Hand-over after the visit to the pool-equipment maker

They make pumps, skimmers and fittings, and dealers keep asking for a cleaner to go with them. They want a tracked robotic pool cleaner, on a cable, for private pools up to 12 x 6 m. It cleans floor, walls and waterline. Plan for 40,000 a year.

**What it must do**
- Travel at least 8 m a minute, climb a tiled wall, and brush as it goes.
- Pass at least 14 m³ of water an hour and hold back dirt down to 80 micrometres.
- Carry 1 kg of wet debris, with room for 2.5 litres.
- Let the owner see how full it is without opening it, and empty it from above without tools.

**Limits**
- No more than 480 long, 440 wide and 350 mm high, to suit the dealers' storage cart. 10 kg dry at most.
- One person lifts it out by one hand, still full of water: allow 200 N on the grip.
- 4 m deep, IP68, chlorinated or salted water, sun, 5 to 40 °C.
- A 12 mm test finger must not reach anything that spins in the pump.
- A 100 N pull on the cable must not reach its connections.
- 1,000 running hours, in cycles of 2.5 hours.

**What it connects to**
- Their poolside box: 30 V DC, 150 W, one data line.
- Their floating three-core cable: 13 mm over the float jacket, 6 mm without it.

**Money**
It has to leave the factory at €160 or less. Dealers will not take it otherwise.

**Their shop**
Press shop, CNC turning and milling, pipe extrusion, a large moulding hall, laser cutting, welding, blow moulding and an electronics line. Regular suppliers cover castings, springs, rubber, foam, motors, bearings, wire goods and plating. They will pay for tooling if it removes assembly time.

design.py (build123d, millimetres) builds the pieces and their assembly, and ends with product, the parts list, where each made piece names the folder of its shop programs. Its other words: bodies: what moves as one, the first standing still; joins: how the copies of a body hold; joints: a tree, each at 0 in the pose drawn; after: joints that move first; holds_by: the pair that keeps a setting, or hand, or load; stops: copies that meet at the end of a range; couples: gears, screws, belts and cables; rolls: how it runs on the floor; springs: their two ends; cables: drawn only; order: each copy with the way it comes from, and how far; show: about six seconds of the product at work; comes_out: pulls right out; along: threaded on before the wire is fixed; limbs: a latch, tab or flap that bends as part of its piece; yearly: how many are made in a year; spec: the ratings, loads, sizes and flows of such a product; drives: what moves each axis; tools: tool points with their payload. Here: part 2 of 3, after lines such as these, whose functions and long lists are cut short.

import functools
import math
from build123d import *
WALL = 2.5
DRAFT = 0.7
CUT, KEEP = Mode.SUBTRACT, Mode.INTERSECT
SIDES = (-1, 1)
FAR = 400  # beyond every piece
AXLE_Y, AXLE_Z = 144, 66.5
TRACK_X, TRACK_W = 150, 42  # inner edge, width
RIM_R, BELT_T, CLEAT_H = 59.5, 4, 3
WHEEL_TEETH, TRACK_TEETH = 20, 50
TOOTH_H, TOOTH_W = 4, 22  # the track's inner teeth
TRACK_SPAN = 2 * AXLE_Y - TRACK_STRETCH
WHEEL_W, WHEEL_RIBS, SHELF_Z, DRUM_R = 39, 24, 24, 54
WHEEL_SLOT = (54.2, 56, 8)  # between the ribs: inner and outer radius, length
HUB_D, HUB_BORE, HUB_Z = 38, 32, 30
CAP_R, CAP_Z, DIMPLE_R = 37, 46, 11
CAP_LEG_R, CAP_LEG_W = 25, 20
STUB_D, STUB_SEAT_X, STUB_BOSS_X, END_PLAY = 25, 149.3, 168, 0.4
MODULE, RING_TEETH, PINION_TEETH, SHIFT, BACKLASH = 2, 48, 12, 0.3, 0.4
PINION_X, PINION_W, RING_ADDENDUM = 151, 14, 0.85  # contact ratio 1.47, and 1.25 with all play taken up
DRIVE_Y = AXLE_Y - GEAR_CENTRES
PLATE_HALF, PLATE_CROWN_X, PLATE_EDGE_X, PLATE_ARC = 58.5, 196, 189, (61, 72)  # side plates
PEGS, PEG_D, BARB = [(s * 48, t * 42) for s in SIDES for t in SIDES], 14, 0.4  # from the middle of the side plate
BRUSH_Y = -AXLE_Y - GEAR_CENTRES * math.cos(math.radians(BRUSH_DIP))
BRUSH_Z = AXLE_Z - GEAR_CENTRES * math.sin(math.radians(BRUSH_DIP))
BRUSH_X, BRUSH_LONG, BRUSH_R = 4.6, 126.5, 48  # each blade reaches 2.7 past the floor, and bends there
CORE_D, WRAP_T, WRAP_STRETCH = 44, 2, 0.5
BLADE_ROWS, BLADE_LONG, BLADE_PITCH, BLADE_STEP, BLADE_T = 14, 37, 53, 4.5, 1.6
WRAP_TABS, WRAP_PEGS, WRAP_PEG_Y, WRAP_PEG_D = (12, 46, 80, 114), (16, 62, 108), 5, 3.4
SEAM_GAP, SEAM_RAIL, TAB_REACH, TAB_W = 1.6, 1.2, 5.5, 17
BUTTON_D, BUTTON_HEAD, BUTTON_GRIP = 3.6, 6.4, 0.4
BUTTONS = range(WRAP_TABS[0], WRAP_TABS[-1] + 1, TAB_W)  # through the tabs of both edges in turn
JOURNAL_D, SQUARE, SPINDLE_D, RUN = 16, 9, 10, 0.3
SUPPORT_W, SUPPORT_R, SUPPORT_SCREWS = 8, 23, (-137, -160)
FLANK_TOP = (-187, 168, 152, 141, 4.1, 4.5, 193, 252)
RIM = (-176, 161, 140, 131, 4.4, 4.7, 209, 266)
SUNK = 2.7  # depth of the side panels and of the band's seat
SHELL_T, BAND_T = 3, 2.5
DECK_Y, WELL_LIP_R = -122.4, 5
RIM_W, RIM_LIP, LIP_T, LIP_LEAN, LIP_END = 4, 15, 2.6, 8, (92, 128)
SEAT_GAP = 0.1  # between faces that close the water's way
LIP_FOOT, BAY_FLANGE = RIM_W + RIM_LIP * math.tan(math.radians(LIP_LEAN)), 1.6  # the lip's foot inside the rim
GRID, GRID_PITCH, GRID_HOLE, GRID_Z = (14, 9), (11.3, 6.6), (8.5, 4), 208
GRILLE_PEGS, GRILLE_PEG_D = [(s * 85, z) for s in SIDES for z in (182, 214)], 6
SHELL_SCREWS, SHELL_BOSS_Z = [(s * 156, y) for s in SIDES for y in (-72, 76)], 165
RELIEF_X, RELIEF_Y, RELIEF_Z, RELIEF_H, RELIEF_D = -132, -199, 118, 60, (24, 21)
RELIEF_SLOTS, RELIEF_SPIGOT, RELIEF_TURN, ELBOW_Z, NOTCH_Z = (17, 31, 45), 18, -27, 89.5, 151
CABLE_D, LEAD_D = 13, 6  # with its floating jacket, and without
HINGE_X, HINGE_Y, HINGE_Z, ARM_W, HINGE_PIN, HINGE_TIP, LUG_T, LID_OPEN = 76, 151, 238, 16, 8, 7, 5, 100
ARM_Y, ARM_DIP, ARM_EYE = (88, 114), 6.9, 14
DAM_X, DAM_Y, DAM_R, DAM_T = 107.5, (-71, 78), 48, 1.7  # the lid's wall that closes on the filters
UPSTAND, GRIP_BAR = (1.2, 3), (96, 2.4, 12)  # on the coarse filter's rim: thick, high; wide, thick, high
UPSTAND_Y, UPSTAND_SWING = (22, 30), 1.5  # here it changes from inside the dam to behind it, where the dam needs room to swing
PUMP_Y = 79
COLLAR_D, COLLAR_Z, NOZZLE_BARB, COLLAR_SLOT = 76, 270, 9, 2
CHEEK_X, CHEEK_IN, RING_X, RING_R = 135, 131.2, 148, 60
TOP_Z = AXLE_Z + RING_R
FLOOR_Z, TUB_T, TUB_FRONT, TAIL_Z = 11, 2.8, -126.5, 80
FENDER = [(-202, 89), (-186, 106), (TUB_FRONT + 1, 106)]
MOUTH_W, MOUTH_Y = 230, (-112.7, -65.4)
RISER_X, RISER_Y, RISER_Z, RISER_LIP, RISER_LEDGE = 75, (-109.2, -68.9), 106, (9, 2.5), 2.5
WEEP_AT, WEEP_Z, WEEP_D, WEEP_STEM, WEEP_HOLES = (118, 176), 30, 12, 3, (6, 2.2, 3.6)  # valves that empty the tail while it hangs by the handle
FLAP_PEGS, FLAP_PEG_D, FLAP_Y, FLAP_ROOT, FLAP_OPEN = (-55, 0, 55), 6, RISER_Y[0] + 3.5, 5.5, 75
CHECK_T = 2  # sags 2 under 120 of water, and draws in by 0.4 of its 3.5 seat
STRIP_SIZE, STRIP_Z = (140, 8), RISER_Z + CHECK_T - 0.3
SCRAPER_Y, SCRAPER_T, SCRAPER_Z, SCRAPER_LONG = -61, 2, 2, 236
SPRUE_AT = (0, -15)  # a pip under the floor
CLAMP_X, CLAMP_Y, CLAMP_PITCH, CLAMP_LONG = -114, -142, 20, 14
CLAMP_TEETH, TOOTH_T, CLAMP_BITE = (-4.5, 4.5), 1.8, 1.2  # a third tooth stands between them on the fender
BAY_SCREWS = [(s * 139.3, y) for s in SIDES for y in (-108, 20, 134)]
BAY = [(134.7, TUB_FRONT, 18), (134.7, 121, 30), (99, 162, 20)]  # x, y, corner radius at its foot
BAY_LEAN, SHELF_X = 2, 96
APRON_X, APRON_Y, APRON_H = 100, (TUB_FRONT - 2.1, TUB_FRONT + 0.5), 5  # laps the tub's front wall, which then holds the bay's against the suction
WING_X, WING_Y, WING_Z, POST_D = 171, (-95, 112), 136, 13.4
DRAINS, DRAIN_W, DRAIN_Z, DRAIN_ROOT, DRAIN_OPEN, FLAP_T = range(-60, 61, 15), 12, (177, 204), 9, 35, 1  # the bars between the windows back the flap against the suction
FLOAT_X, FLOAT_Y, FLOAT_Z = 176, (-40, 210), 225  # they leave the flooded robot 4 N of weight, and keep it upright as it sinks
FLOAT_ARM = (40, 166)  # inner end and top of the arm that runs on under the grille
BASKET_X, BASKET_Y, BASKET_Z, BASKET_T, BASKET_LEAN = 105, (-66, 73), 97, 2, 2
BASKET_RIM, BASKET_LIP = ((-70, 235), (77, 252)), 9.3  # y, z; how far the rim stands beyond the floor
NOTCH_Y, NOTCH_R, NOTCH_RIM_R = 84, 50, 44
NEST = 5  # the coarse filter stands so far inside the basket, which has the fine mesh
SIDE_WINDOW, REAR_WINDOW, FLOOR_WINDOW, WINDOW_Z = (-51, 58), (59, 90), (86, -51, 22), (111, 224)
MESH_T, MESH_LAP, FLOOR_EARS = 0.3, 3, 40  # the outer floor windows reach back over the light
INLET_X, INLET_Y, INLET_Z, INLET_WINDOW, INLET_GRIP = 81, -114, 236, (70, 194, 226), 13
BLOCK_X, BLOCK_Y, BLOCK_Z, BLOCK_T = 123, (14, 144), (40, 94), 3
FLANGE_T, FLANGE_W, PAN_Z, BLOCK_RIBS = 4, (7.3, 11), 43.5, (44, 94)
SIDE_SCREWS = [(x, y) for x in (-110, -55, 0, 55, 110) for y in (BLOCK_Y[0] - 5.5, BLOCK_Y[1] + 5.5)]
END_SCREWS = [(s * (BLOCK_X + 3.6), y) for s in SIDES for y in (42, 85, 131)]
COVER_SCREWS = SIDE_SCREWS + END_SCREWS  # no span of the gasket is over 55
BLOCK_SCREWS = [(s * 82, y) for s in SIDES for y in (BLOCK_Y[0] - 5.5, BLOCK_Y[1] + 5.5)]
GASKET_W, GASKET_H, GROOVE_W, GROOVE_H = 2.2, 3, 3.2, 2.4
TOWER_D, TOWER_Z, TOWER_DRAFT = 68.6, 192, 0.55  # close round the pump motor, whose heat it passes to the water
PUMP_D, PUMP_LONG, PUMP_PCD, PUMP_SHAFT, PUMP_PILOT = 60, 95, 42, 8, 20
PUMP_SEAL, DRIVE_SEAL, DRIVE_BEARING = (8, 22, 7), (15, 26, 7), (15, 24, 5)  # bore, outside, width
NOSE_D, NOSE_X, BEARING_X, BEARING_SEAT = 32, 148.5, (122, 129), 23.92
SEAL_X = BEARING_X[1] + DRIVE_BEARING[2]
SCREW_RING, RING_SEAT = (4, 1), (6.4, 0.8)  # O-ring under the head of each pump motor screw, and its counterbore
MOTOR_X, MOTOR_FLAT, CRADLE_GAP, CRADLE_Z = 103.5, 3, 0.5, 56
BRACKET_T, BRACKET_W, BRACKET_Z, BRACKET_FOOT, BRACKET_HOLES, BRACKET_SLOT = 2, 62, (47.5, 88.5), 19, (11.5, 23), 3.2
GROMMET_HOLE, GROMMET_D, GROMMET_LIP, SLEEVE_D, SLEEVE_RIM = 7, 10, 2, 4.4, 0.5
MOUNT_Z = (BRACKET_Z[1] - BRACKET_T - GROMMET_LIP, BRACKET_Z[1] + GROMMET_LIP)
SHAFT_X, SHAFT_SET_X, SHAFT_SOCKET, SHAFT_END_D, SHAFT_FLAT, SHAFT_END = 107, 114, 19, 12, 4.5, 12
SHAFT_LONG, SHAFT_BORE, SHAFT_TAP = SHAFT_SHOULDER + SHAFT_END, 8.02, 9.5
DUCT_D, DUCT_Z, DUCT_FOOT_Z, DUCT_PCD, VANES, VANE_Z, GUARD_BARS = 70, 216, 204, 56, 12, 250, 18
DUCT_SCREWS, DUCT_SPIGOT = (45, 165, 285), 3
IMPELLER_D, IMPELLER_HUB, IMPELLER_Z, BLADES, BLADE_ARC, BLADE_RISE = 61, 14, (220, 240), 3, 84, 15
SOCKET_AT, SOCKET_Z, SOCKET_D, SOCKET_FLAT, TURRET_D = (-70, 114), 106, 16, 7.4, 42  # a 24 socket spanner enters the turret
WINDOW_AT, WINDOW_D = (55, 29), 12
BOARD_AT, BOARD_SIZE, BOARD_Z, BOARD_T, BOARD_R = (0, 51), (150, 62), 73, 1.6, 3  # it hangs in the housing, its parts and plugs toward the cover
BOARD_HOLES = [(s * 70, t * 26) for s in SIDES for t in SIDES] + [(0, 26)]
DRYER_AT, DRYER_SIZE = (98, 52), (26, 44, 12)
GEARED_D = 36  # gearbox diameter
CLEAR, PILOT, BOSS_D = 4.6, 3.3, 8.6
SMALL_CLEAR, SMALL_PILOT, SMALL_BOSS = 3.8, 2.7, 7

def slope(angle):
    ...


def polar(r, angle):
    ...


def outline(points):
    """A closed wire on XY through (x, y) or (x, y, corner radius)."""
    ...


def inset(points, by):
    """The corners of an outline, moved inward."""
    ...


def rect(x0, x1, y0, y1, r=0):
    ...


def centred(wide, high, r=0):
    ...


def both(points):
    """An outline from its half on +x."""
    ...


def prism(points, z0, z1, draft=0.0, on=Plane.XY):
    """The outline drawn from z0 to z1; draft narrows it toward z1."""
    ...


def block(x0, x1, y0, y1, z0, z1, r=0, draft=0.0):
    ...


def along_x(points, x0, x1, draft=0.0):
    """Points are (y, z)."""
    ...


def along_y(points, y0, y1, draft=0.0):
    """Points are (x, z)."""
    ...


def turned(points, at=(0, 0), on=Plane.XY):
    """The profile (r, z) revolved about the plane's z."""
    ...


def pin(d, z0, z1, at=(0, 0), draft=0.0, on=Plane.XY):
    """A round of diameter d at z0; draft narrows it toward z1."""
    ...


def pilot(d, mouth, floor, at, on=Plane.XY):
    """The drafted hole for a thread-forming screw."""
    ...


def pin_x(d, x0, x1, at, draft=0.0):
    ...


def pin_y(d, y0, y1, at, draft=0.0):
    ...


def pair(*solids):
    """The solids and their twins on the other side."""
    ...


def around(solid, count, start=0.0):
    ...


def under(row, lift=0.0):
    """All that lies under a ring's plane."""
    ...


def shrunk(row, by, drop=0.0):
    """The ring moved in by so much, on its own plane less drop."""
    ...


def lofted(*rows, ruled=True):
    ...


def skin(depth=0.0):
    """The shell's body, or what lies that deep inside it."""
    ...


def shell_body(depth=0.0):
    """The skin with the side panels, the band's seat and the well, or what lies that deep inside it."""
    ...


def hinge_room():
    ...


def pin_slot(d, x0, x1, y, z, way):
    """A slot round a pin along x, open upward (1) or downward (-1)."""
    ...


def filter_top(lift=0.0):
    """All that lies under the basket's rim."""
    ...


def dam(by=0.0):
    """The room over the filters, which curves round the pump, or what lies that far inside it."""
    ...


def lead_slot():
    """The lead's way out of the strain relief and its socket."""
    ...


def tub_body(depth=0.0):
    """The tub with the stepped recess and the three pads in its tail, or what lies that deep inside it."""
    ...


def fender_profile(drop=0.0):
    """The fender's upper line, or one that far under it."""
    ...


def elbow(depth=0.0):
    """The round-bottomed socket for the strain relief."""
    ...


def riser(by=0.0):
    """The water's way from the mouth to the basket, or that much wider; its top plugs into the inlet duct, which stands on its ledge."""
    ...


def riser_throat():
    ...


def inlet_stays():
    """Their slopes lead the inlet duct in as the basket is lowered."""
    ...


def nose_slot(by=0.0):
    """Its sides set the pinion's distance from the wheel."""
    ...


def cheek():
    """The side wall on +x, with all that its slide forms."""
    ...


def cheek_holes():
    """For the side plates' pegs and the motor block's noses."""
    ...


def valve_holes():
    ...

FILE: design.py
def weep_holes():
    """Wells in the sloping tail, whose flat roofs are the valves' seats."""
    (x, y), (count, d, r) = WEEP_AT, WEEP_HOLES
    holes = [(WEEP_STEM, 0, 0), *((d, *polar(r, 360 * k / count)) for k in range(count))]
    return pair(pin(WEEP_D + 2, WEEP_Z, FLOOR_Z - 1, WEEP_AT, -DRAFT), *(pin(size, WEEP_Z - 1, WEEP_Z + TUB_T + 1, (x + dx, y + dy)) for size, dx, dy in holes))


CLAMP_SCREWS = [(CLAMP_X + s * CLAMP_PITCH / 2, CLAMP_Y) for s in SIDES]
BLOCK_SEAT = BLOCK_Z[0] - FLANGE_T - 0.5
FENDER_Z = FENDER[1][1]


@functools.cache
def make_chassis():
    with BuildPart() as chassis:
        add(tub_body())
        add(block(-FAR, FAR, AXLE_Y, FAR, TAIL_Z, FAR), mode=CUT)
        add(block(-CHEEK_X, CHEEK_X, -FAR, TUB_FRONT + 0.4, FENDER_Z, TOP_Z + 1, 0, -1), mode=CUT)
        add(pair(cheek()))
        add([block(-CHEEK_IN, CHEEK_IN, -250, TUB_FRONT, FENDER_Z, z, 0, -0.5) for z in (0, 130)], mode=CUT)  # draft on the cheeks
        add(along_x(fender_profile() + fender_profile(TUB_T)[::-1], -CHEEK_IN - 1.5, CHEEK_IN + 1.5))
        with BuildPart(mode=Mode.PRIVATE) as inside:
            add([riser(WALL), *inlet_stays()])
            add([pin(BOSS_D, BLOCK_SEAT, FLOOR_Z + 1, at, -DRAFT) for at in BLOCK_SCREWS])
            add(pair(pin(WEEP_D + 2 + 2 * TUB_T, WEEP_Z + TUB_T, FLOOR_Z + 1, WEEP_AT, -DRAFT)))  # round the tail valves' wells
            add(pair(block(59, 61, MOUTH_Y[1] + 1, -44, BASKET_Z, FLOOR_Z + 1, 0, -0.5)))  # the basket stands on these
        add(tub_body(TUB_T).cut(*inside.part.solids()), mode=CUT)
        bosses = [block(x - 3.5, x + 3.5, RISER_Y[0] - 2, FLAP_Y + 3.5, RISER_Z - 1, STRIP_Z - 10.5, (0, 3.4), 1) for x in FLAP_PEGS]
        add([riser().cut(*bosses), riser_throat(), *cheek_holes()], mode=CUT)
        add([pilot(PILOT, BLOCK_SEAT, FLOOR_Z + 7, at) for at in BLOCK_SCREWS], mode=CUT)
        add([pin(FLAP_PEG_D, RISER_Z - 1, STRIP_Z, (x, FLAP_Y)) for x in FLAP_PEGS])  # they set the strip's squeeze on the flap
        add([pilot(SMALL_PILOT, STRIP_Z, STRIP_Z - 8.3, (x, FLAP_Y)) for x in FLAP_PEGS], mode=CUT)
        add(block(-SCRAPER_LONG / 2 - 2, SCRAPER_LONG / 2 + 2, SCRAPER_Y - 3, SCRAPER_Y + 3, FLOOR_Z + 1, FLOOR_Z - 5, 1, 1))
        add(pin(4.6, FLOOR_Z + 1, FLOOR_Z - 5, SPRUE_AT, 1))
        add(valve_holes() + weep_holes(), mode=CUT)
        add(block(-SCRAPER_LONG / 2 + 0.2, SCRAPER_LONG / 2 - 0.2, SCRAPER_Y - 0.85, SCRAPER_Y + 0.85, FLOOR_Z, FLOOR_Z - 6, 0, -0.5), mode=CUT)
        gusset = along_x(fender_profile(1) + [(TUB_FRONT, 110), (FENDER[0][0] - 0.3, 110)], -CHEEK_IN - 1.5, 0)
        add([elbow(), pin(RELIEF_D[0] - 0.1, RELIEF_Z, ELBOW_Z - 4, (RELIEF_X, RELIEF_Y), -0.6) & gusset])
        add(elbow(TUB_T), mode=CUT)
        add(lead_slot().moved(Pos(RELIEF_X, RELIEF_Y, RELIEF_Z + 0.1)), mode=CUT)
        add([pin(SMALL_BOSS, FENDER_Z - 1, FENDER_Z - 12, at, DRAFT) for at in CLAMP_SCREWS])
        add([pilot(SMALL_PILOT, FENDER_Z, FENDER_Z - 10.7, at) for at in CLAMP_SCREWS], mode=CUT)
        add(block(CLAMP_X - 2.8, CLAMP_X + 2.8, CLAMP_Y - TOOTH_T / 2, CLAMP_Y + TOOTH_T / 2, FENDER_Z, FENDER_Z + CLAMP_BITE, 0, 10))
        add([pin(SMALL_CLEAR, FENDER_Z - 4, FENDER_Z, (0, y)) for y in SUPPORT_SCREWS], mode=CUT)
        add(along_y([(CLAMP_X - 3.6, FENDER_Z, 3), (CLAMP_X + 3.6, FENDER_Z, 3), (CLAMP_X + 4.2, TOP_Z + 1), (CLAMP_X - 4.2, TOP_Z + 1)], TUB_FRONT - 1, TUB_FRONT + 5), mode=CUT)
    return chassis.part


def bay_body(depth=0.0):
    return prism(inset(both(BAY), depth), TOP_Z, 262, BAY_LEAN)


def skirt_profile(depth=0.0):
    """The round back of the bay, which closes the chassis' tail."""
    r, rear = RING_R - 2.7 - depth, BAY[-1][1] - depth
    low, high = TAIL_Z + 0.2 - depth * 0.4 - AXLE_Z, rear - AXLE_Y
    foot, head = Vector(AXLE_Y + math.sqrt(r * r - low * low), AXLE_Z + low), Vector(rear + 0.3, AXLE_Z + math.sqrt(r * r - high * high))
    lines = [head, Vector(rear, TOP_Z + 1 + depth), Vector(AXLE_Y + 1 - depth, TOP_Z + 1 + depth), Vector(AXLE_Y + 1 - depth, foot.Y), foot]
    arc = Edge.make_three_point_arc(foot, Vector(AXLE_Y, AXLE_Z) + Vector(*polar(r, 42)), head)
    return Plane.YZ * Face(Wire([arc, *(Edge.make_line(a, b) for a, b in zip(lines, lines[1:]))]))


def skirt(depth=0.0):
    x = CHEEK_IN - 0.2 + depth
    return Solid.extrude(skirt_profile(depth).moved(Pos(-x, 0, 0)), (2 * x, 0, 0))


def wing_profile(depth=0.0):
    """The flange and the ledge over the track on +x, from its underside up by depth."""
    return [(100, TOP_Z + depth), (RING_X + 0.6 - depth * 1.08, TOP_Z + depth), (RING_X + 1 - depth * 1.08, WING_Z + depth), (WING_X, WING_Z + depth)]


def drain_windows():
    return [along_y(rect(x - DRAIN_W / 2, x + DRAIN_W / 2, *DRAIN_Z, 3), 153, 170) for x in DRAINS]


def peg_holes():
    return [pin_y(GRILLE_PEG_D, 153, 170, at) for at in GRILLE_PEGS]


def bay_top(lift=0.0):
    """All under the bay's upper edge."""
    return under(RIM, lift - RIM_LIP - SEAT_GAP)


def bay_flange():
    """Turned in from the bay's upper edge; the shell's lip stands on it all round."""
    by = LIP_FOOT + BAY_FLANGE
    mouth = lofted(shrunk(RIM, by - 0.2, RIM_LIP + 10), shrunk(RIM, by + 0.2, RIM_LIP - 10)) & block(-FAR, FAR, DECK_Y + BAY_FLANGE, FAR, 180, FAR, 0, 0.6)
    return block(-FAR, FAR, -FAR, FAR, 150, 270).cut(bay_top(-WALL), mouth, hinge_room())


def hinge_pockets(by=0.0):
    """The room for the arms' eyes, or that with its walls."""
    half = ARM_W / 2 + 0.4 + by
    return pair(block(HINGE_X - half, HINGE_X + half, 150, HINGE_Y + ARM_EYE / 2 + 0.7 + by, HINGE_Z - ARM_EYE / 2 - 1 - by, 262, 0, -0.5))


def hinge_slots(way):
    x = HINGE_X - way * (ARM_W / 2 + 0.3)
    return pair(pin_slot(HINGE_PIN if way > 0 else HINGE_TIP, x + way * 0.1, x - way * (LUG_T + 1), HINGE_Y, HINGE_Z, way))


@functools.cache
def make_filter_bay():
    with BuildPart() as bay:
        add(bay_body().fuse(*hinge_pockets(WALL)) & bay_top())
        add((block(-SHELF_X, SHELF_X, 150, 180, 0, FAR) & bay_top()).cut(bay_top(-WALL)))  # shuts the suction side off from the grille
        add(block(-FAR, FAR, 140, FAR, 235, FAR).cut(shell_body(SHELL_T + 0.3)), mode=CUT)
        add(block(-RING_X + 1, RING_X - 1, TUB_FRONT - 0.01, BAY[-1][1] + 0.01, TOP_Z, TOP_Z + WALL, 2))
        add([block(-APRON_X, APRON_X, *APRON_Y, TOP_Z, TOP_Z + WALL), block(-APRON_X, APRON_X, *APRON_Y, TOP_Z, TOP_Z - APRON_H, 0, 6)])
        add(pair(along_y(wing_profile() + wing_profile(WALL)[::-1], *WING_Y)))
        add(skirt())
        add([pin(POST_D, SHELL_BOSS_Z, WING_Z + 1, at, -1) for at in SHELL_SCREWS])
        lugs = [along_x([(HINGE_Y - 11, 262), (HINGE_Y - 10.5, HINGE_Z - 9, 4), (170, HINGE_Z - 28), (170, 262)], -FAR, FAR)
                & block(x, x + way * LUG_T, 100, 180, 256, 200, 0, 0.5) for way in SIDES for x in [HINGE_X + way * (ARM_W / 2 + 0.3)]]
        add(bay_body(WALL).cut(bay_flange(), *pair(*lugs)), mode=CUT)
        add(skirt(WALL) & block(-FAR, FAR, -FAR, FAR, 0, TOP_Z), mode=CUT)
        add(pair(along_x(nose_slot(-0.15), -FAR, FAR).cut(pin_x(NOSE_D + 0.6, 100, 150, (DRIVE_Y, AXLE_Z))) & block(CHEEK_X - 2.8, CHEEK_X, 0, FAR, TOP_Z + 0.5, AXLE_Z + 9, 0, 0.5)))  # tongues that close the slots
        add([pin(CLEAR + 4.4, SHELL_BOSS_Z - WALL, WING_Z - 1, at, -1) for at in SHELL_SCREWS], mode=CUT)
        add([pin(CLEAR, SHELL_BOSS_Z - 5, SHELL_BOSS_Z, at) for at in SHELL_SCREWS] + [pin(CLEAR, TOP_Z, TOP_Z + WALL, at) for at in BAY_SCREWS], mode=CUT)
        add(block(CLAMP_X - 3.7, CLAMP_X + 3.7, TUB_FRONT + 0.1, TUB_FRONT + 2.3, TOP_Z + 0.5, FENDER_Z + LEAD_D + 0.8, 0, 0.5))  # closes the lead's notch
        add(hinge_pockets(), mode=CUT)
        add(hinge_slots(1) + hinge_slots(-1), mode=CUT)
        add(drain_windows() + peg_holes(), mode=CUT)
    return bay.part


@functools.cache
def make_left_float():
    """Closed-cell foam, shut in between ledge, bay and shell; its notch takes the post for the shell's rear screw."""
    with BuildPart() as foam:
        add(block(100, FLOAT_X, *FLOAT_Y, WING_Z + WALL, FLOAT_Z, 0, 1.5) & under(FLANK_TOP, -5))
        add(block(FLOAT_ARM[0], FLOAT_X, BAY[1][1], FLOAT_Y[1], WING_Z + WALL, FLOAT_ARM[1], 0, 1.5))
        add(skin(SHELL_T + SUNK + 0.4), mode=KEEP)
        (x, y), r = SHELL_SCREWS[-1], POST_D / 2 + 1.3
        add([bay_body(-0.5), block(x - r, FAR, y - r, y + r, WING_Z, FLOAT_Z + 1, r - 0.1, -0.6)], mode=CUT)
    return foam.part


@functools.cache
def make_right_float():
    with BuildPart() as foam:
        add(make_left_float())
        mirror(about=Plane.YZ, mode=Mode.REPLACE)
    return foam.part


def drain_flap_outline():
    x, z = GRILLE_PEGS[-1]
    return both([(DRAINS[-1] + DRAIN_W / 2 + 6, DRAIN_Z[0] - 5 - z, 4), (DRAINS[-1] + DRAIN_W / 2 + 6, -8, 3), (x + 7, -8, 4), (x + 7, 8, 4)])


def make_drain_flap():
    """The pump sucks it shut; it falls open when the robot is lifted out."""
    with BuildPart() as flap:
        add(prism(drain_flap_outline(), 0, FLAP_T))
        with Locations(*[(x, 0) for x, z in GRILLE_PEGS if z > GRID_Z]):
            Cylinder(GRILLE_PEG_D / 2, 4 * FLAP_T, mode=CUT)
    return flap.part


def check_flap_outline():
    return rect(-RISER_X, RISER_X, -5, RISER_Y[1] - RISER_Y[0] - 2.5, 5)


def make_check_flap():
    """Lies on the riser and keeps the dirt from running back."""
    with BuildPart() as flap:
        add(prism(check_flap_outline(), 0, CHECK_T))
        with Locations(*[(x, 0) for x in FLAP_PEGS]):
            Cylinder(FLAP_PEG_D / 2, 4 * CHECK_T, mode=CUT)
    return flap.part


def make_flap_strip():
    with BuildPart() as strip:
        with BuildSketch():
            RectangleRounded(*STRIP_SIZE, 2)
            with Locations(*[(x, 0) for x in FLAP_PEGS]):
                Circle(SMALL_CLEAR / 2, mode=CUT)
        extrude(amount=WALL)
    return strip.part


def scraper_outline():
    return centred(SCRAPER_LONG, FLOOR_Z - SCRAPER_Z, 1)


def make_scraper():
    with BuildPart() as strip:
        add(prism(scraper_outline(), 0, SCRAPER_T))
    return strip.part


def make_cable_clamp():
    """Its two teeth and the fender's between them sink into the lead's jacket and kink it."""
    def way(wide, high):
        return [(-wide / 2 - 0.1, -1), (wide / 2 + 0.1, -1), (wide / 2, high, wide / 2 - 0.3), (-wide / 2, high, wide / 2 - 0.3)]
    half = CLAMP_LONG / 2
    with BuildPart() as clamp:
        add(block(-CLAMP_PITCH / 2 - 4.5, CLAMP_PITCH / 2 + 4.5, -half, half, 0, 3, 4))
        add(along_y([(-5.8, 0), (5.8, 0), (5.5, LEAD_D + WALL, 4), (-5.5, LEAD_D + WALL, 4)], -FAR, FAR) & block(-10, 10, -half, half, 0, 10, 0, 1))
        teeth = [block(-5, 5, y - TOOTH_T / 2, y + TOOTH_T / 2, -1, LEAD_D + 1, 0, -1) for y in CLAMP_TEETH]
        add(along_y(way(LEAD_D + 0.2, LEAD_D), -half - 1, half + 1).cut(*teeth), mode=CUT)
        add(along_y(way(LEAD_D - CLAMP_BITE, LEAD_D - CLAMP_BITE), -half - 1, half + 1), mode=CUT)
        with GridLocations(CLAMP_PITCH, 1, 2, 1):
            Cylinder(SMALL_CLEAR / 2, 10, mode=CUT)
    return clamp.part


# ---- Wheels, tracks and gears; their own z points outward from the track's inner edge

def gear_outline(teeth, tip, root, thick, z):
    """Involute teeth, thick at the pitch circle; a ring gear is cut by the teeth of its gaps."""
    pitch = MODULE * teeth / 2
    base = pitch * math.cos(math.radians(20))

    def half(r):
        lean = math.acos(min(base / r, 1))
        return math.degrees(thick / (2 * pitch) + slope(20) - math.radians(20) - math.tan(lean) + lean)

    start = max(root, base)
    edges = []
    for k in range(teeth):
        def at(r, side, step=0):
            return Vector(*polar(r, 360 * (k + step) / teeth + side * half(r)), z)
        middle = start + 0.45 * (tip - start)
        edges += [Edge.make_three_point_arc(at(root, -1), at(middle, -1), at(tip, -1)), Edge.make_line(at(tip, -1), at(tip, 1)),
                  Edge.make_three_point_arc(at(tip, 1), at(middle, 1), at(root, 1)), Edge.make_line(at(root, 1), at(root, -1, 1))]
    return Wire(edges)


def gear(teeth, tip, root, thick, z0, z1):
    """Teeth from z0 to z1, with half a degree of draft."""
    less = abs(z1 - z0) * slope(0.55)
    return Solid.make_loft([gear_outline(teeth, tip, root, thick, z0), gear_outline(teeth, tip - less, root - less, thick - 2.1 * less, z1)], ruled=True)


TOOTH_THICK = MODULE * (math.pi / 2 + 2 * SHIFT * slope(20))


def pinion_teeth():
    r = MODULE * (PINION_TEETH / 2 + SHIFT)
    return gear(PINION_TEETH, r + MODULE, r - 1.25 * MODULE, TOOTH_THICK - BACKLASH / 4, 0, PINION_W)


def cap_windows():
    return turned(rect(CAP_LEG_R - 3.2, CAP_LEG_R + 0.1, HUB_Z - WALL - 1, HUB_Z + 1)) & block(-50, 50, -CAP_LEG_W / 2, CAP_LEG_W / 2, 0, 50)


def wheel_slots():
    inner, outer, long = WHEEL_SLOT
    return around(block(inner, outer, -long / 2, long / 2, SHELF_Z, SHELF_Z + WALL + 1, 0.6, -1), WHEEL_RIBS, 180 / WHEEL_RIBS)


@functools.cache
def make_wheel():
    r, top = MODULE * (RING_TEETH / 2 + SHIFT), SHELF_Z + WALL
    with BuildPart() as wheel:
        add(turned([(0, 1), (DRUM_R - 0.25, 1), (DRUM_R, SHELF_Z), (RIM_R, SHELF_Z), (RIM_R - 0.2, WHEEL_W, 0.8), (RIM_R - 2.2, WHEEL_W, 0.8), (RIM_R - 2.5, top, 1),
                    (CAP_R + 12, top, 2), (CAP_R + 2.5, WHEEL_W + 1), (CAP_R - 1.5, WHEEL_W + 1), (CAP_R - 1.8, HUB_Z, 1), (0, HUB_Z)]))
        add(around(block(DRUM_R - 1, RIM_R, -1.6, 1.6, SHELF_Z, 1, 0, 0.5), 2 * WHEEL_TEETH, 90 / WHEEL_TEETH))  # they take the track's teeth
        add(around(block(CAP_R + 3, RIM_R - 1.5, -0.95, 0.95, top - 1, WHEEL_W - 3, 0, 1), WHEEL_RIBS))
        add(gear(RING_TEETH, r + 1.25 * MODULE, r - RING_ADDENDUM * MODULE, TOOTH_THICK + BACKLASH, 1, SHELF_Z), mode=CUT)
        add(wheel_slots(), mode=CUT)
        add(turned([(0, SHELF_Z - 1), (CAP_R + 9.5, SHELF_Z - 1), (CAP_R + 9.4, top - 1), (CAP_R + 2.2, WHEEL_W - 3.5), (CAP_R + 0.8, WHEEL_W - 3.5), (CAP_R + 0.5, HUB_Z - WALL, 2), (0, HUB_Z - WALL)]), mode=CUT)
        add(pin(HUB_D, HUB_Z - 1, 1, draft=0.5))
        add([pin(HUB_BORE, 1, HUB_Z, draft=0.5), *cap_windows().solids()], mode=CUT)  # the bore narrows with the bushing
    return wheel.part


@functools.cache
def make_hub_cap():
    z, catch = WHEEL_W + 1, HUB_Z - WALL - 0.2
    with BuildPart() as cap:
        add(turned([(0, CAP_Z - 2.4), (DIMPLE_R * 0.5, CAP_Z - 2.1, 8), (DIMPLE_R, CAP_Z, 3), (CAP_R - 5.5, CAP_Z - 0.6, 1), (CAP_R, z + 1.6, 1), (CAP_R + 0.1, z), (CAP_R - 2.2, z),
                    (CAP_R - 2.3, z + 0.8), (CAP_R - 6.2, CAP_Z - 2.6, 1), (DIMPLE_R + 0.5, CAP_Z - 2, 1), (DIMPLE_R * 0.5, CAP_Z - 4.1, 10), (0, CAP_Z - 4.4)]))
        leg = turned([(CAP_LEG_R - 1.7, CAP_Z - 2.2), (CAP_LEG_R - 1.5, catch - 3), (CAP_LEG_R - 0.6, catch - 3), (CAP_LEG_R + 0.2 + BARB, catch), (CAP_LEG_R - 0.05, catch),
                      (CAP_LEG_R - 0.05, HUB_Z + 0.5), (CAP_LEG_R + 0.7, HUB_Z + 3), (CAP_LEG_R + 0.85, CAP_Z - 2.2)])
        add(leg & block(-50, 50, -CAP_LEG_W / 2, CAP_LEG_W / 2, CAP_Z, 20, 0, 1))
    return cap.part


@functools.cache
def make_wheel_bushing():
    seat = STUB_SEAT_X - TRACK_X
    with BuildPart() as bushing:
        add(turned([(STUB_D / 2 + 0.6, seat), (HUB_D / 2 + 0.5, seat), (HUB_D / 2 + 0.5, 0.8), (HUB_BORE / 2 - 0.15, 0.8), (HUB_BORE / 2 - 0.41, HUB_Z - 0.1), (HUB_BORE / 2 - 0.9, HUB_Z + END_PLAY),
                    (STUB_D / 2 - 0.12, HUB_Z + END_PLAY), (STUB_D / 2 + 0.15, seat + 0.5)]))
        add(around(block(16.3, 21, -1.2, 1.2, seat - 1, 2), 2), mode=CUT)
    return bushing.part


@functools.cache
def make_retaining_disc():
    z, floor, r = HUB_Z + END_PLAY, STUB_BOSS_X - TRACK_X, STUB_D / 2 - WALL - 0.3
    with BuildPart() as disc:
        add(turned([(CLEAR / 2, floor), (r - 0.7, floor), (r - 0.2, floor + 0.5), (r, z), (HUB_D / 2 + 2, z), (HUB_D / 2 + 2, z + WALL, 0.8), (r - 2.2, z + WALL, 1), (r - 2.4, floor + WALL, 0.8), (CLEAR / 2, floor + WALL)]))
    return disc.part


def flatted(d, flat, z0, z1, draft=0.0):
    """A round with one flat, which faces +x."""
    return pin(d, z0, z1, draft=draft) & block(-d, flat, -d, d, z0, z1, 0, draft)


@functools.cache
def make_drive_pinion():
    with BuildPart() as pinion:
        add(pinion_teeth())
        add(flatted(SHAFT_END_D + 0.3, SHAFT_FLAT + 0.15, 0, SHAFT_X + SHAFT_LONG - PINION_X, 0.5), mode=CUT)
        with Locations((0, 0, PINION_W)):
            Hole(2.2)
        add(pin(2.4, PINION_W, 2.5, (SHAFT_FLAT + 3, 0), 0.5), mode=CUT)  # cores out the wall behind the flat
    return pinion.part

@functools.cache
def make_brush_pinion():
    """Gear, journal and the square that turns the brush; the front wheel's disc keeps it in."""
    neck, end = BRUSH_X + BRUSH_LONG + END_PLAY - PINION_X, TRACK_X + HUB_Z - WALL - 2 * END_PLAY - PINION_X
    with BuildPart() as pinion:
        add(pinion_teeth())
        add(pin(JOURNAL_D + 0.3, 0, neck, draft=0.5))
        add(block(-SQUARE / 2, SQUARE / 2, -SQUARE / 2, SQUARE / 2, neck, neck - 16, 1, 0.5))
        add(pin(JOURNAL_D + 1.6, PINION_W, end, draft=DRAFT))
        add(turned([(0, neck - 13.5), (2, neck - 13.5), (2.2, neck + 3), (5, neck + 3), (5.3, 2.5), (6.5, 2.5), (6.8, end), (0, end)]), mode=CUT)
    return pinion.part


def track_places():
    """Where the teeth and cleats stand on the track's inner face, evenly along the belt's middle, each with its x pointing out of the loop."""
    middle = RIM_R + BELT_T / 2
    runs = [2 * (TRACK_SPAN + math.pi * middle) * k / TRACK_TEETH for k in range(TRACK_TEETH // 2)]
    half = [Location((TRACK_SPAN / 2 - run, RIM_R, 0), (0, 0, 90)) for run in runs if run < TRACK_SPAN]
    half += [Pos(-TRACK_SPAN / 2, 0) * Rot(0, 0, 90 + math.degrees((run - TRACK_SPAN) / middle)) * Pos(RIM_R, 0) for run in runs if run >= TRACK_SPAN]
    return half + [Rot(0, 0, 180) * place for place in half]


@functools.cache
def make_track():
    out = BELT_T + CLEAT_H
    with BuildPart() as track:
        with BuildSketch():
            SlotCenterToCenter(TRACK_SPAN, 2 * (RIM_R + BELT_T))
            SlotCenterToCenter(TRACK_SPAN, 2 * RIM_R, mode=CUT)
        extrude(amount=TRACK_W)
        cleat = prism([(2, -4), (out, -1.9, 0.8), (out, 1.9, 0.8), (2, 4)], 0, TRACK_W) & along_y([(0, 0), (out + 1, 0), (out + 1, TRACK_W - 3), (BELT_T - 0.5, TRACK_W - 0.3), (0, TRACK_W - 0.3)], -5, 5)
        tooth = prism([(1, -2.9), (1, 2.9), (-TOOTH_H, 1.7), (-TOOTH_H, -1.7)], 0, TOOTH_W)
        add([solid.moved(place) for place in track_places() for solid in (cleat, tooth)])
    return track.part


@functools.cache
def plate_body(depth=0.0):
    """The crowned side plate, bevelled round both wheels, or what lies that deep inside it."""
    half, edge, crown = PLATE_HALF - depth, PLATE_EDGE_X - TRACK_X - depth * 0.9, PLATE_CROWN_X - TRACK_X - depth
    foot = SHELF_Z + 2 - depth
    with BuildPart() as body:
        with BuildSketch(Plane.YZ):
            with BuildLine():
                Polyline((half - 0.3, edge), (half, foot), (-half, foot), (0.3 - half, edge))
                ThreePointArc((half - 0.3, edge), (0, crown), (0.3 - half, edge))
            make_face()
        extrude(amount=AXLE_Y - 24 + depth, both=True)
        near, far = PLATE_ARC
        bevel = [(0, 0), (near - 0.3, 0), (near, PLATE_EDGE_X - TRACK_X - 2), (far + 4, PLATE_CROWN_X - TRACK_X + 2.2), (0, PLATE_CROWN_X - TRACK_X + 2.2)]
        add([turned([(r and r + depth * (1 if z < 40 else 0.45), z - depth * (0.7 if z else 0)) for r, z in bevel[:4]] + [(0, bevel[3][1] - depth * 0.7)], (s * AXLE_Y, 0)) for s in SIDES], mode=CUT)
    return body.part


@functools.cache
def make_side_plate():
    seat, catch, r = CHEEK_X - TRACK_X, CHEEK_IN - TRACK_X - 0.1, PEG_D / 2 - 0.05
    with BuildPart() as plate:
        add(plate_body())
        add(plate_body(WALL), mode=CUT)
        top = PLATE_CROWN_X - TRACK_X - 3.4
        barb = [(r - 1, catch - 2.9), (r - 0.6, catch - 2.9), (r + 0.25 + BARB, catch), (r - 1, catch)]
        add([turned(barb, (x, y)) & block(-FAR, FAR, y + math.copysign(r - 1.2, y), 2 * y, -FAR, 0) for x, y in PEGS])
        peg = [(r - 1.6, catch - 3), (r - 0.5, catch - 3), (r + 0.05, catch), (r + 0.1, seat), (r + 0.8, seat), (r + 1.4, top + 4), (r - 2.3, top + 4)]
        add([turned(peg, at) & plate_body(1).fuse(block(-80, 80, -50, 50, -40, 30)) for at in PEGS])
    return plate.part


# ---- Brushes; their own z points outward from the middle support

@functools.cache
def make_brush_core():
    mid, end, r = BRUSH_LONG / 2, BRUSH_LONG, CORE_D / 2
    with BuildPart() as core:
        add(turned([(0, 0), (7.1, 0), (7.7, mid - 1.2), (r - 2.9, mid - 1.2), (r - 2.25, 0), (r - 0.6, 0), (r, mid), (r - 0.6, end), (r - 2.25, end), (r - 2.9, mid + 1.2), (7.8, mid + 1.2), (7.2, end), (0, end)]))
        add(turned([(0, 0), (SPINDLE_D / 2 + 0.7, 0), (SPINDLE_D / 2 + RUN / 2, 0.6), (SPINDLE_D / 2 - 0.03, 19), (4.4, 19), (3.85, mid), (4.5, end), (0, end)]), mode=CUT)
        add(block(-SQUARE / 2 - 0.1, SQUARE / 2 + 0.1, -SQUARE / 2 - 0.1, SQUARE / 2 + 0.1, end, end - 18, 1, 0.5), mode=CUT)
        add([pin_x(WRAP_PEG_D, r - 2, r + WRAP_T - 0.5, (WRAP_PEG_Y, z), 2) for z in WRAP_PEGS])  # they turn the wrap
        neck, head, top = BUTTON_D / 2, BUTTON_HEAD / 2, -r - WRAP_T - SEAM_RAIL
        button = [(0, 2 - r), (neck, 2 - r), (neck, top), (head, top), (head, top - 0.7), (neck - 0.4, top - 2), (0, top - 2)]
        add([turned(button, (0, z), Plane.YZ) for z in BUTTONS])  # the wrap's holes stretch over their heads
    return core.part


def seam_outline():
    """The slit that runs round the tabs of both edges, as (y, z)."""
    def edge(side):
        half = side * SEAM_GAP / 2
        points = [(half - TAB_REACH, -1)]
        for k, z in enumerate(BUTTONS[:-1]):
            way = 1 if k % 2 else -1
            points += [(half + y, z + TAB_W / 2 + way * half) for y in (way * TAB_REACH, -way * TAB_REACH)]
        return points + [(half - TAB_REACH, BRUSH_LONG + 1)]
    return edge(1) + edge(-1)[::-1]


def brush_wrap(hand):
    """Blades in helical lanes, so that they meet the floor in turn."""
    r, bore, step = CORE_D / 2 + WRAP_T, CORE_D / 2 - WRAP_STRETCH, 360 / BLADE_ROWS
    with BuildPart() as wrap:
        add(turned([(bore - 0.6, 0), (r - 0.2, 0), (r, BRUSH_LONG / 2), (r - 0.2, BRUSH_LONG), (bore - 0.6, BRUSH_LONG), (bore, BRUSH_LONG / 2)]))
        blades = []
        for row in range(1, BLADE_ROWS):
            for lane in range(-2, 3):
                start = lane * BLADE_PITCH + 4 + row * BLADE_STEP
                z0, z1 = max(start, 0.5), min(start + BLADE_LONG, BRUSH_LONG - 0.5)
                if z1 - z0 > 7:
                    points = [(r - 1, z0), (BRUSH_R, z0, 1.5), (BRUSH_R, z1, 1.5), (r - 1, min(z1 + 7, BRUSH_LONG - 0.5))]
                    blades.append(along_y(points, -BLADE_T / 2, BLADE_T / 2).rotate(Axis.Z, 180 + hand * row * step))
        add(blades)
        rail = [(2.2 - r, TAB_REACH + 3), (-r - SEAM_RAIL, TAB_REACH + 1.6)]
        add(prism(rail + [(x, -y) for x, y in reversed(rail)], 0.5, BRUSH_LONG - 0.5))
        add([along_x(rect(TAB_REACH - 1.4, TAB_REACH + 1.8, z - 7, z + 7, 1), 1 - r, -r - 4.4, 8) for z in WRAP_TABS])  # a finger pulls the tab by these
        add([along_x(rect(1.2 - TAB_REACH, TAB_REACH, z + s * 5.4 - 1, z + s * 5.4 + 1), 1 - r, -r - 3.6, 4) for z in WRAP_TABS for s in SIDES])
        add(along_x(seam_outline(), -r - 6, -r / 2), mode=CUT)
        add([pin_x(BUTTON_D - BUTTON_GRIP, 5 - r, -r - 4, (0, z)) for z in BUTTONS] + [pin_x(WRAP_PEG_D, r - 5, r + 1, (WRAP_PEG_Y, z)) for z in WRAP_PEGS], mode=CUT)
    return wrap.part


@functools.cache
def make_left_brush_wrap():
    return brush_wrap(-1)


@functools.cache
def make_right_brush_wrap():
    return brush_wrap(1)


def support_outline():
    top, (near, far) = FENDER_Z - TUB_T, SUPPORT_SCREWS
    return [(BRUSH_Y - 12, BRUSH_Z + 12), (BRUSH_Y + 16, BRUSH_Z - 4), (near + 7, top - 26, 20), (near + 7, top), (far - 7, top), (far - 7, top - 20, 15)]


@functools.cache
def make_brush_support():
    top, at, w = FENDER_Z - TUB_T, (BRUSH_Y, BRUSH_Z), SUPPORT_W / 2
    with BuildPart() as support:
        add([along_x(support_outline(), 0, w, DRAFT), pin_x(2 * SUPPORT_R, 0, w, at, DRAFT)])
        bosses = [along_x(rect(y - 3.6, y + 3.6, top - 13.5, top + 1), 0, w + 2, DRAFT) for y in SUPPORT_SCREWS]
        add(along_x(inset(support_outline(), 2.3), WALL / 2, w + 1, -DRAFT).cut(pin_x(2 * SUPPORT_R, 0, w + 2, at, DRAFT), *bosses), mode=CUT)
        add(turned([(6.5, WALL / 2), (SUPPORT_R - 2.3, WALL / 2), (SUPPORT_R - 2.2, w + 1), (6.4, w + 1)], at, Plane.YZ), mode=CUT)
        add(turned([(0, w), (SPINDLE_D / 2, w), (SPINDLE_D / 2 - 0.16, 21.4), (SPINDLE_D / 2 - 0.7, 22), (0, 22)], at, Plane.YZ))
        add(pin_x(5.8, 0, 23, at, -0.5), mode=CUT)
        mirror(about=Plane.YZ)
        add([pilot(SMALL_PILOT, top, top - 11.5, (0, y)) for y in SUPPORT_SCREWS], mode=CUT)
    return support.part


# ---- Filters

def basket_body(depth=0.0):
    """The basket, hollowed at the rear round the pump, or what lies that deep inside it."""
    z = BASKET_Z + depth
    box = prism(inset(rect(-BASKET_X, BASKET_X, *BASKET_Y, 12), depth * (1 - slope(BASKET_LEAN))), z, 270, -BASKET_LEAN)
    return box.cut(pin(2 * (NOTCH_R + depth), BASKET_Z - 1, 271, (0, NOTCH_Y), BASKET_LEAN))


def inlet_outline(by=0.0):
    return inset(rect(-INLET_WINDOW[0], INLET_WINDOW[0], *INLET_WINDOW[1:], 6), by)


def basket_windows():
    """Side, rear, inlet and floor windows; both filters have them in line."""
    (y0, y1), (z0, z1), (x, front, rear) = SIDE_WINDOW, WINDOW_Z, FLOOR_WINDOW
    ym, zm = (y0 + y1) / 2, (z0 + z1) / 2
    highs = ((z0, zm - 2), (zm + 2, z1))
    side = [along_x(rect(a, b, c, d, 4), BASKET_X - 9, BASKET_X + 12) for a, b in ((y0, ym - 2), (ym + 2, y1)) for c, d in highs]
    back = pair(*(along_y(rect(*REAR_WINDOW, c, d, 4), BASKET_Y[1] - 9, BASKET_Y[1] + 12) for c, d in highs))
    inlet = along_y(inlet_outline(), BASKET_Y[0] - 12, BASKET_Y[0] + 6)
    floor = pair(*(block(a, b, front, end, BASKET_Z - 1, BASKET_Z + NEST + BASKET_T + 1, 4) for a, b, end in ((2, x / 2 - 2, rear), (x / 2 + 2, x, FLOOR_EARS))))
    return side, back, inlet, floor


def filter_frame(depth, lift, *extras):
    """Moulded onto its meshes, which lie flush with its inner faces."""
    side, back, inlet, floor = basket_windows()
    with BuildPart() as frame:
        add(basket_body(depth) & filter_top(lift))
        rim = prism(inset(rect(-BASKET_X, BASKET_X, *BASKET_Y, 12), -BASKET_LIP), 220, 270).cut(pin(2 * NOTCH_RIM_R, 219, 271, (0, NOTCH_Y)))
        add((rim & filter_top(lift)).cut(filter_top(lift - BASKET_T)))
        for extra in extras:
            add(extra)
        add(basket_body(depth + BASKET_T), mode=CUT)
        add([*pair(*side), *back, inlet, *floor], mode=CUT)
        add(meshes(depth), mode=CUT)
    return frame.part


@functools.cache
def make_basket():
    return filter_frame(0, 0)


def inlet_bay(by=0.0):
    """The part of the coarse filter's front wall that steps out to the basket's inlet."""
    x, z = INLET_WINDOW[:2]
    return along_y(inset(both([(x + 0.2, z - 0.2, 6), (x + 1.2, 270)]), -by), BASKET_Y[0] + NEST, BASKET_Y[0] - 8)


@functools.cache
def make_coarse_filter():
    """Its front wall meets the basket's inlet, its upstand laps the lid's dam, and its bar is the grip."""
    (thick, high), (wide, bar_t, bar_h), by = UPSTAND, GRIP_BAR, DAM_T + 0.4
    collar = inlet_bay(BASKET_T) & basket_body(BASKET_T + SEAT_GAP) & filter_top(BASKET_T / 2)
    laps = [(dam(at).cut(dam(at + thick), filter_top(BASKET_T - 0.5)) & filter_top(BASKET_T + high) & block(-FAR, FAR, y0, y1, 0, FAR))
            for at, y0, y1 in ((by, -FAR, UPSTAND_Y[1]), (-UPSTAND_SWING - thick, UPSTAND_Y[0], FAR))]
    y, z = DAM_Y[0] + by + 0.3, BASKET_RIM[0][1] + BASKET_T
    bar = block(-wide / 2, wide / 2, y, y + bar_t, z - 1, z + bar_h, 1, 1)
    with BuildPart() as frame:
        add(filter_frame(NEST, BASKET_T, collar, *laps, bar))
        add(inlet_bay() & basket_body(NEST), mode=CUT)
    return frame.part


def mesh_outline(where):
    if where == "floor":
        (x, front, rear), middle = FLOOR_WINDOW, sum(FLOOR_WINDOW[1:]) / 2
        corners = [(x + MESH_LAP, front - MESH_LAP, 4), (x + MESH_LAP, FLOOR_EARS + MESH_LAP, 4), (x / 2 - 1, FLOOR_EARS + MESH_LAP, 4), (x / 2 - 1, rear + MESH_LAP, 2)]
        return both([(a, b - middle, r) for a, b, r in corners])
    start, end = SIDE_WINDOW if where == "side" else REAR_WINDOW
    return centred(end - start + 2 * MESH_LAP, WINDOW_Z[1] - WINDOW_Z[0] + 2 * MESH_LAP, 4)


def mesh(where):
    with BuildPart() as sheet:
        add(prism(mesh_outline(where), 0, MESH_T))
    return sheet.part


def make_side_mesh():
    return mesh("side")


def make_rear_mesh():
    return mesh("rear")


def make_floor_mesh():
    return mesh("floor")


def mesh_places(depth):
    """Of the side, rear and floor meshes in a filter's frame."""
    z, lean = sum(WINDOW_Z) / 2, slope(BASKET_LEAN)
    out = (z - BASKET_Z) * lean - depth - BASKET_T + MESH_T
    side = [Plane((s * (BASKET_X + out), sum(SIDE_WINDOW) / 2, z), (0, 1, 0), (-s, 0, lean)).location for s in SIDES]
    rear = [Plane((s * sum(REAR_WINDOW) / 2, BASKET_Y[1] + out, z), (1, 0, 0), (0, -1, lean)).location for s in SIDES]
    return side, rear, Location((0, sum(FLOOR_WINDOW[1:]) / 2, BASKET_Z + depth + BASKET_T - MESH_T))


def meshes(depth, proud=0.5):
    """Their rooms in the frame, which run on into the open by so much."""
    side, rear, floor = mesh_places(depth)
    return [prism(mesh_outline(where), 0, MESH_T + proud).moved(place) for where, places in (("side", side), ("rear", rear), ("floor", [floor])) for place in places]


def inlet_body(depth=0.0):
    return along_y(rect(depth - INLET_X, INLET_X - depth, BASKET_Z - 2 * depth, INLET_Z - depth, (0, 7 - depth)), BASKET_Y[0] + 2, INLET_Y + depth, 1)


@functools.cache
def make_inlet_duct():
    """Stands on the riser's ledge and leads the water to the basket's top; its crest is the basket's handle."""
    with BuildPart() as duct:
        add(inlet_body())
        add(along_x([(INLET_Y + 1, INLET_Z - 3.6), (INLET_Y + 1, INLET_Z - 0.8), (INLET_Y - INLET_GRIP, INLET_Z - 1, 1), (INLET_Y - INLET_GRIP, INLET_Z - 3.4, 1)], -FAR, FAR)
            & prism(both([(50, INLET_Y + 2), (42, INLET_Y - INLET_GRIP - 1)]), 220, 240))
        add([inlet_body(BASKET_T), basket_body(), filter_top(BASKET_T + 0.5).cut(filter_top(-BASKET_T - 0.3)) & block(-FAR, FAR, BASKET_Y[0] - BASKET_LIP - 0.2, 0, 0, FAR)], mode=CUT)
    return duct.part


# ---- Motor block

BRACKET_SCREWS = [(s * (MOTOR_X + BRACKET_T - BRACKET_HOLES[0]), DRIVE_Y + t * BRACKET_HOLES[1]) for s in SIDES for t in SIDES]
BOARD_SCREWS = [(BOARD_AT[0] + x, BOARD_AT[1] - y) for x, y in BOARD_HOLES]
PUMP_Z = TOWER_Z - BLOCK_T


def block_outline(depth=0.0):
    return inset(rect(-BLOCK_X, BLOCK_X, *BLOCK_Y, 10), depth)


def flange_outline():
    return rect(-BLOCK_X - FLANGE_W[0], BLOCK_X + FLANGE_W[0], BLOCK_Y[0] - FLANGE_W[1], BLOCK_Y[1] + FLANGE_W[1], 10)


def housing_body(depth=0.0):
    z0, z1 = BLOCK_Z
    return prism(block_outline(depth), z0 - depth / 3, z1 - depth, 1).fuse(
        pin(TOWER_D - 2 * depth, z1 - depth - 1, TOWER_Z - depth, (0, PUMP_Y), TOWER_DRAFT), pin(TURRET_D - 2 * depth, z1 - depth - 1, SOCKET_Z - depth, SOCKET_AT, 2))


def nose_bore(seat=BEARING_SEAT):
    """The seat of the two bearings, which is reamed after moulding, and that of the two lip seals."""
    x, seal = BEARING_X[0], DRIVE_SEAL[1] / 2 - 0.1
    return turned([(0, BLOCK_X - 6), (10, BLOCK_X - 6), (10, x - (seat / 2 - 10) * slope(31)), (seat / 2, x), (seat / 2, SEAL_X), (seal, SEAL_X),
                   (seal, NOSE_X - 0.5), (seal + 0.4, NOSE_X), (0, NOSE_X)], (DRIVE_Y, AXLE_Z), Plane.YZ)


def cradle_room():
    """Ribs of housing and cover stand just clear of the track motors' cans, and catch them in a fall."""
    return pin_x(GEARED_D + 2 * CRADLE_GAP, -FAR, FAR, (DRIVE_Y, AXLE_Z))


def socket_hole():
    """Its flat keeps the socket from turning."""
    return flatted(SOCKET_D + 0.2, SOCKET_FLAT + 0.1, SOCKET_Z - 4, SOCKET_Z).moved(Pos(*SOCKET_AT))


PUMP_SCREWS = [(x, PUMP_Y + y) for x, y in (polar(PUMP_PCD / 2, t + 60) for t in DUCT_SCREWS)]
DUCT_BOSSES = [(x, PUMP_Y + y) for x, y in (polar(DUCT_PCD / 2, t) for t in DUCT_SCREWS)]


@functools.cache
def make_motor_housing():
    (z0, z1), seals = BLOCK_Z, TOWER_Z + 2 * PUMP_SEAL[2] + 1.5
    with BuildPart() as housing:
        add(housing_body())
        add(prism(flange_outline(), z0, z0 + FLANGE_T, 1))
        add([pin(SMALL_BOSS, z0 + 1, z0 + 14, at, DRAFT) for at in SIDE_SCREWS] + [pin(SMALL_BOSS + 0.4, z1 - 1, z1 + 9, at, DRAFT) for at in BRACKET_SCREWS])
        add(pair(*(block(BLOCK_X - 2, x + 3.3, y - 3.3, y + 3.3, z0 + 1, z0 + 14, 3, DRAFT) for x, y in END_SCREWS if x > 0)))
        add([pin(SMALL_BOSS, TOWER_Z - 1, DUCT_FOOT_Z, at, DRAFT) for at in DUCT_BOSSES] + [pin(PUMP_SEAL[1] + 6, TOWER_Z - 1, seals, (0, PUMP_Y), DRAFT)])
        add(pair(pin_x(NOSE_D + 0.4, BLOCK_X - 2, NOSE_X, (DRIVE_Y, AXLE_Z), 0.5)))
        add(pair(*(block(x - 1.2, x + 1.2, BASKET_Y[1] + 3, BLOCK_Y[1] - 2, z1 - 1, z1 + 11, 0, 1) for x in BLOCK_RIBS)))  # ribs outside and inside bear the water's pressure
        add(pair(block(BLOCK_RIBS[1] - 1.1, BLOCK_RIBS[1] + 1.1, BLOCK_Y[0] + 4, BASKET_Y[1] + 4, z1 - 1, BASKET_Z, 0, 1)))  # the basket stands on these
        inside = [pin(GROMMET_D, MOUNT_Z[1], z1, at, -DRAFT) for at in BRACKET_SCREWS] + [pin(SMALL_BOSS - 0.4, BOARD_Z, z1, at, -0.55) for at in BOARD_SCREWS]
        near, far = (block(x - 1.3, x + 1.3, *BLOCK_Y, z1, z0, 0, 0.55) for x in BLOCK_RIBS)
        inside += pair((near & block(0, FAR, 0, FAR, BOARD_Z, z1)).cut(cradle_room()))  # these also back the board
        rib = along_x([(0, z1), (0, BOARD_Z), (DRIVE_Y - 44, BOARD_Z), (DRIVE_Y - BRACKET_W / 2 - 1, z1 - BLOCK_T), (DRIVE_Y - BRACKET_W / 2 - 1, z1)], -FAR, FAR)
        finger = block(0, FAR, DRYER_AT[1] - 8, DRYER_AT[1] + 8, z1, PAN_Z + BLOCK_T + DRYER_SIZE[2], 0, 1)  # keeps the desiccant in its pocket
        inside += [far & rib.fuse(finger), (far & rib).mirror(Plane.YZ)]
        add(housing_body(BLOCK_T).cut(*inside), mode=CUT)
        add(pair(nose_bore()), mode=CUT)
        add(turned([(0, PUMP_Z), (PUMP_PILOT / 2 + 0.05, PUMP_Z), (PUMP_PILOT / 2 + 0.05, PUMP_Z + 2), (5.5, PUMP_Z + 2), (5.5, TOWER_Z + 1), (PUMP_SEAL[1] / 2 - 0.15, TOWER_Z + 1),
                    (PUMP_SEAL[1] / 2 - 0.01, seals - 0.5), (PUMP_SEAL[1] / 2 + 0.3, seals), (0, seals)], (0, PUMP_Y)), mode=CUT)
        add([pilot(SMALL_PILOT, z0, z0 + 12, at) for at in COVER_SCREWS] + [pilot(SMALL_PILOT, MOUNT_Z[1], z1 + 6.7, at) for at in BRACKET_SCREWS]
            + [pilot(SMALL_PILOT, BOARD_Z, z1 - BLOCK_T - 1, at) for at in BOARD_SCREWS] + [pilot(SMALL_PILOT, DUCT_FOOT_Z, TOWER_Z + 0.5, at) for at in DUCT_BOSSES], mode=CUT)
        add([pin(CLEAR, z0, z0 + FLANGE_T, at) for at in BLOCK_SCREWS] + [pin(4.3, PUMP_Z, TOWER_Z, at) for at in PUMP_SCREWS], mode=CUT)
        add([pin(RING_SEAT[0], TOWER_Z - RING_SEAT[1], TOWER_Z, at) for at in PUMP_SCREWS], mode=CUT)
        add([socket_hole(), pin(WINDOW_D, z1 - 4, z1, WINDOW_AT)], mode=CUT)
    return housing.part


@functools.cache
def make_motor_cover():
    """Its pan rises into the housing as a pilot, and leaves no air under the motors that would turn the robot over."""
    z, floor, (dx, dy, dz) = BLOCK_Z[0], PAN_Z + BLOCK_T, DRYER_SIZE
    with BuildPart() as cover:
        add(prism(flange_outline(), z, BLOCK_SEAT, 1))
        add(prism(block_outline(BLOCK_T + 0.3), z - 1, floor, 4))
        add(prism(block_outline(2 * BLOCK_T), BLOCK_SEAT, PAN_Z, 4), mode=CUT)
        keel = along_x([(BLOCK_Y[0] + 5, PAN_Z + 1), (BLOCK_Y[0] + 5, BLOCK_SEAT), (BLOCK_Y[0] + 26, PAN_Z - 12), (BLOCK_Y[1] - 26, PAN_Z - 12), (BLOCK_Y[1] - 5, BLOCK_SEAT), (BLOCK_Y[1] - 5, PAN_Z + 1)], -FAR, FAR)
        add([block(x - 1.3, x + 1.3, *BLOCK_Y, PAN_Z + 1, PAN_Z - 13, 0, 1) & keel for x in range(-96, 97, 32)])
        middle = BLOCK_T / 2 - 0.3
        add(prism(block_outline(middle - GROOVE_W / 2), z - GROOVE_H, z).cut(prism(block_outline(middle + GROOVE_W / 2), z - 5, z + 1)), mode=CUT)
        add(pair(block(BLOCK_RIBS[0] - 1.3, BLOCK_RIBS[0] + 1.3, DRIVE_Y - 17, DRIVE_Y + 17, floor - 1, CRADLE_Z, 0, 0.55).cut(cradle_room())))
        pocket = rect(DRYER_AT[0] - dx / 2, DRYER_AT[0] + dx / 2, DRYER_AT[1] - dy / 2, DRYER_AT[1] + dy / 2, 3)
        add(prism(inset(pocket, -1.8), floor, floor + dz, 1).cut(prism(inset(pocket, 0.3), floor, floor + dz, -1)))
        add([pin(SMALL_CLEAR, z, BLOCK_SEAT, at, -1) for at in COVER_SCREWS] + [pin(CLEAR, z, BLOCK_SEAT, at, -1) for at in BLOCK_SCREWS], mode=CUT)
    return cover.part


def make_gasket():
    """Squeezed by a fifth of its height."""
    middle, z = BLOCK_T / 2 - 0.3, BLOCK_Z[0] - GROOVE_H
    with BuildPart() as gasket:
        add(prism(block_outline(middle - GASKET_W / 2), z, z + GASKET_H))
        add(prism(block_outline(middle + GASKET_W / 2), z, z + GASKET_H), mode=CUT)
    return gasket.part


def make_light_window():
    with BuildPart() as window:
        add(turned([(0, -1), (WINDOW_D / 2 - 0.3, -1), (WINDOW_D / 2 - 0.05, -0.7), (WINDOW_D / 2 - 0.05, 0), (WINDOW_D / 2 + 3, 0), (WINDOW_D / 2 + 3, 1.6, 0.5), (0, 1.6)]))
    return window.part


def duct_leg_room():
    return block(DUCT_PCD / 2 - 5, DUCT_D, -4.2, 4.2, DUCT_FOOT_Z, VANE_Z + 1, 0, -0.6)


@functools.cache
def make_pump_duct():
    """Runs round the impeller; its vanes take the swirl out of the jet, and they and the bars at its inlet keep fingers out.

    The nozzle's collar closes over its tapered top, onto the flange.
    """
    r, seat, collar = DUCT_D / 2, COLLAR_Z - SEAT_GAP, COLLAR_D / 2
    top = seat + DUCT_SPIGOT
    with BuildPart() as duct:
        add(turned([(r + 0.05, DUCT_Z), (r + 0.55, seat - 2), (collar - 0.4, seat - 2), (collar - 0.45, seat), (collar - 2.2, seat), (collar - 3.5, top, 0.6), (r - 2.8, top),
                    (r - 3.1, VANE_Z), (r - 2.75, DUCT_Z + 5, 3), (r - 1.5, DUCT_Z)]))
        add(turned([(4, VANE_Z), (6.2, VANE_Z), (5.9, top - 1, 4), (0, top - 1), (0, top - 3), (3.8, top - 3, 2)]))
        add(around(block(5, r - 2, -1.1, 1.1, VANE_Z, top - 1, 0, 0.6), VANES))
        shelf = DUCT_FOOT_Z + WALL
        leg = along_y([(r - 3.15, VANE_Z), (r - 0.6, VANE_Z), (r - 0.6, DUCT_Z), (r - 0.8, DUCT_FOOT_Z), (DUCT_PCD / 2 - 4.2, DUCT_FOOT_Z), (DUCT_PCD / 2 - 4.2, shelf), (r - 3.6, shelf)], -6, 6)
        leg = (leg & duct_leg_room()).cut(pin(SMALL_CLEAR, DUCT_FOOT_Z, DUCT_Z, (DUCT_PCD / 2, 0)))
        add(around(leg, len(DUCT_SCREWS), DUCT_SCREWS[0]))
        bars = around(block(r - 1.5, r, -1.3, 1.3, DUCT_Z, TOWER_Z + 3, 0, 0.5), GUARD_BARS, DUCT_SCREWS[0])
        add([bar for k, bar in enumerate(bars) if k % (GUARD_BARS // len(DUCT_SCREWS))])
    return duct.part


def blade(low, high, r0, r1, past=0.0):
    """A helical band from low to high about the blade's middle; low = None reaches down to the hub's foot."""
    def section(t):
        z = IMPELLER_Z[0] + 2.5 + BLADE_RISE * t / BLADE_ARC
        return (Plane.XZ * outline(rect(r0, r1, IMPELLER_Z[0] - 1 if low is None else z + low, z + high))).rotate(Axis.Z, t)
    return Solid.make_loft([section(-past + (BLADE_ARC + 2 * past) * k / 6) for k in range(7)])
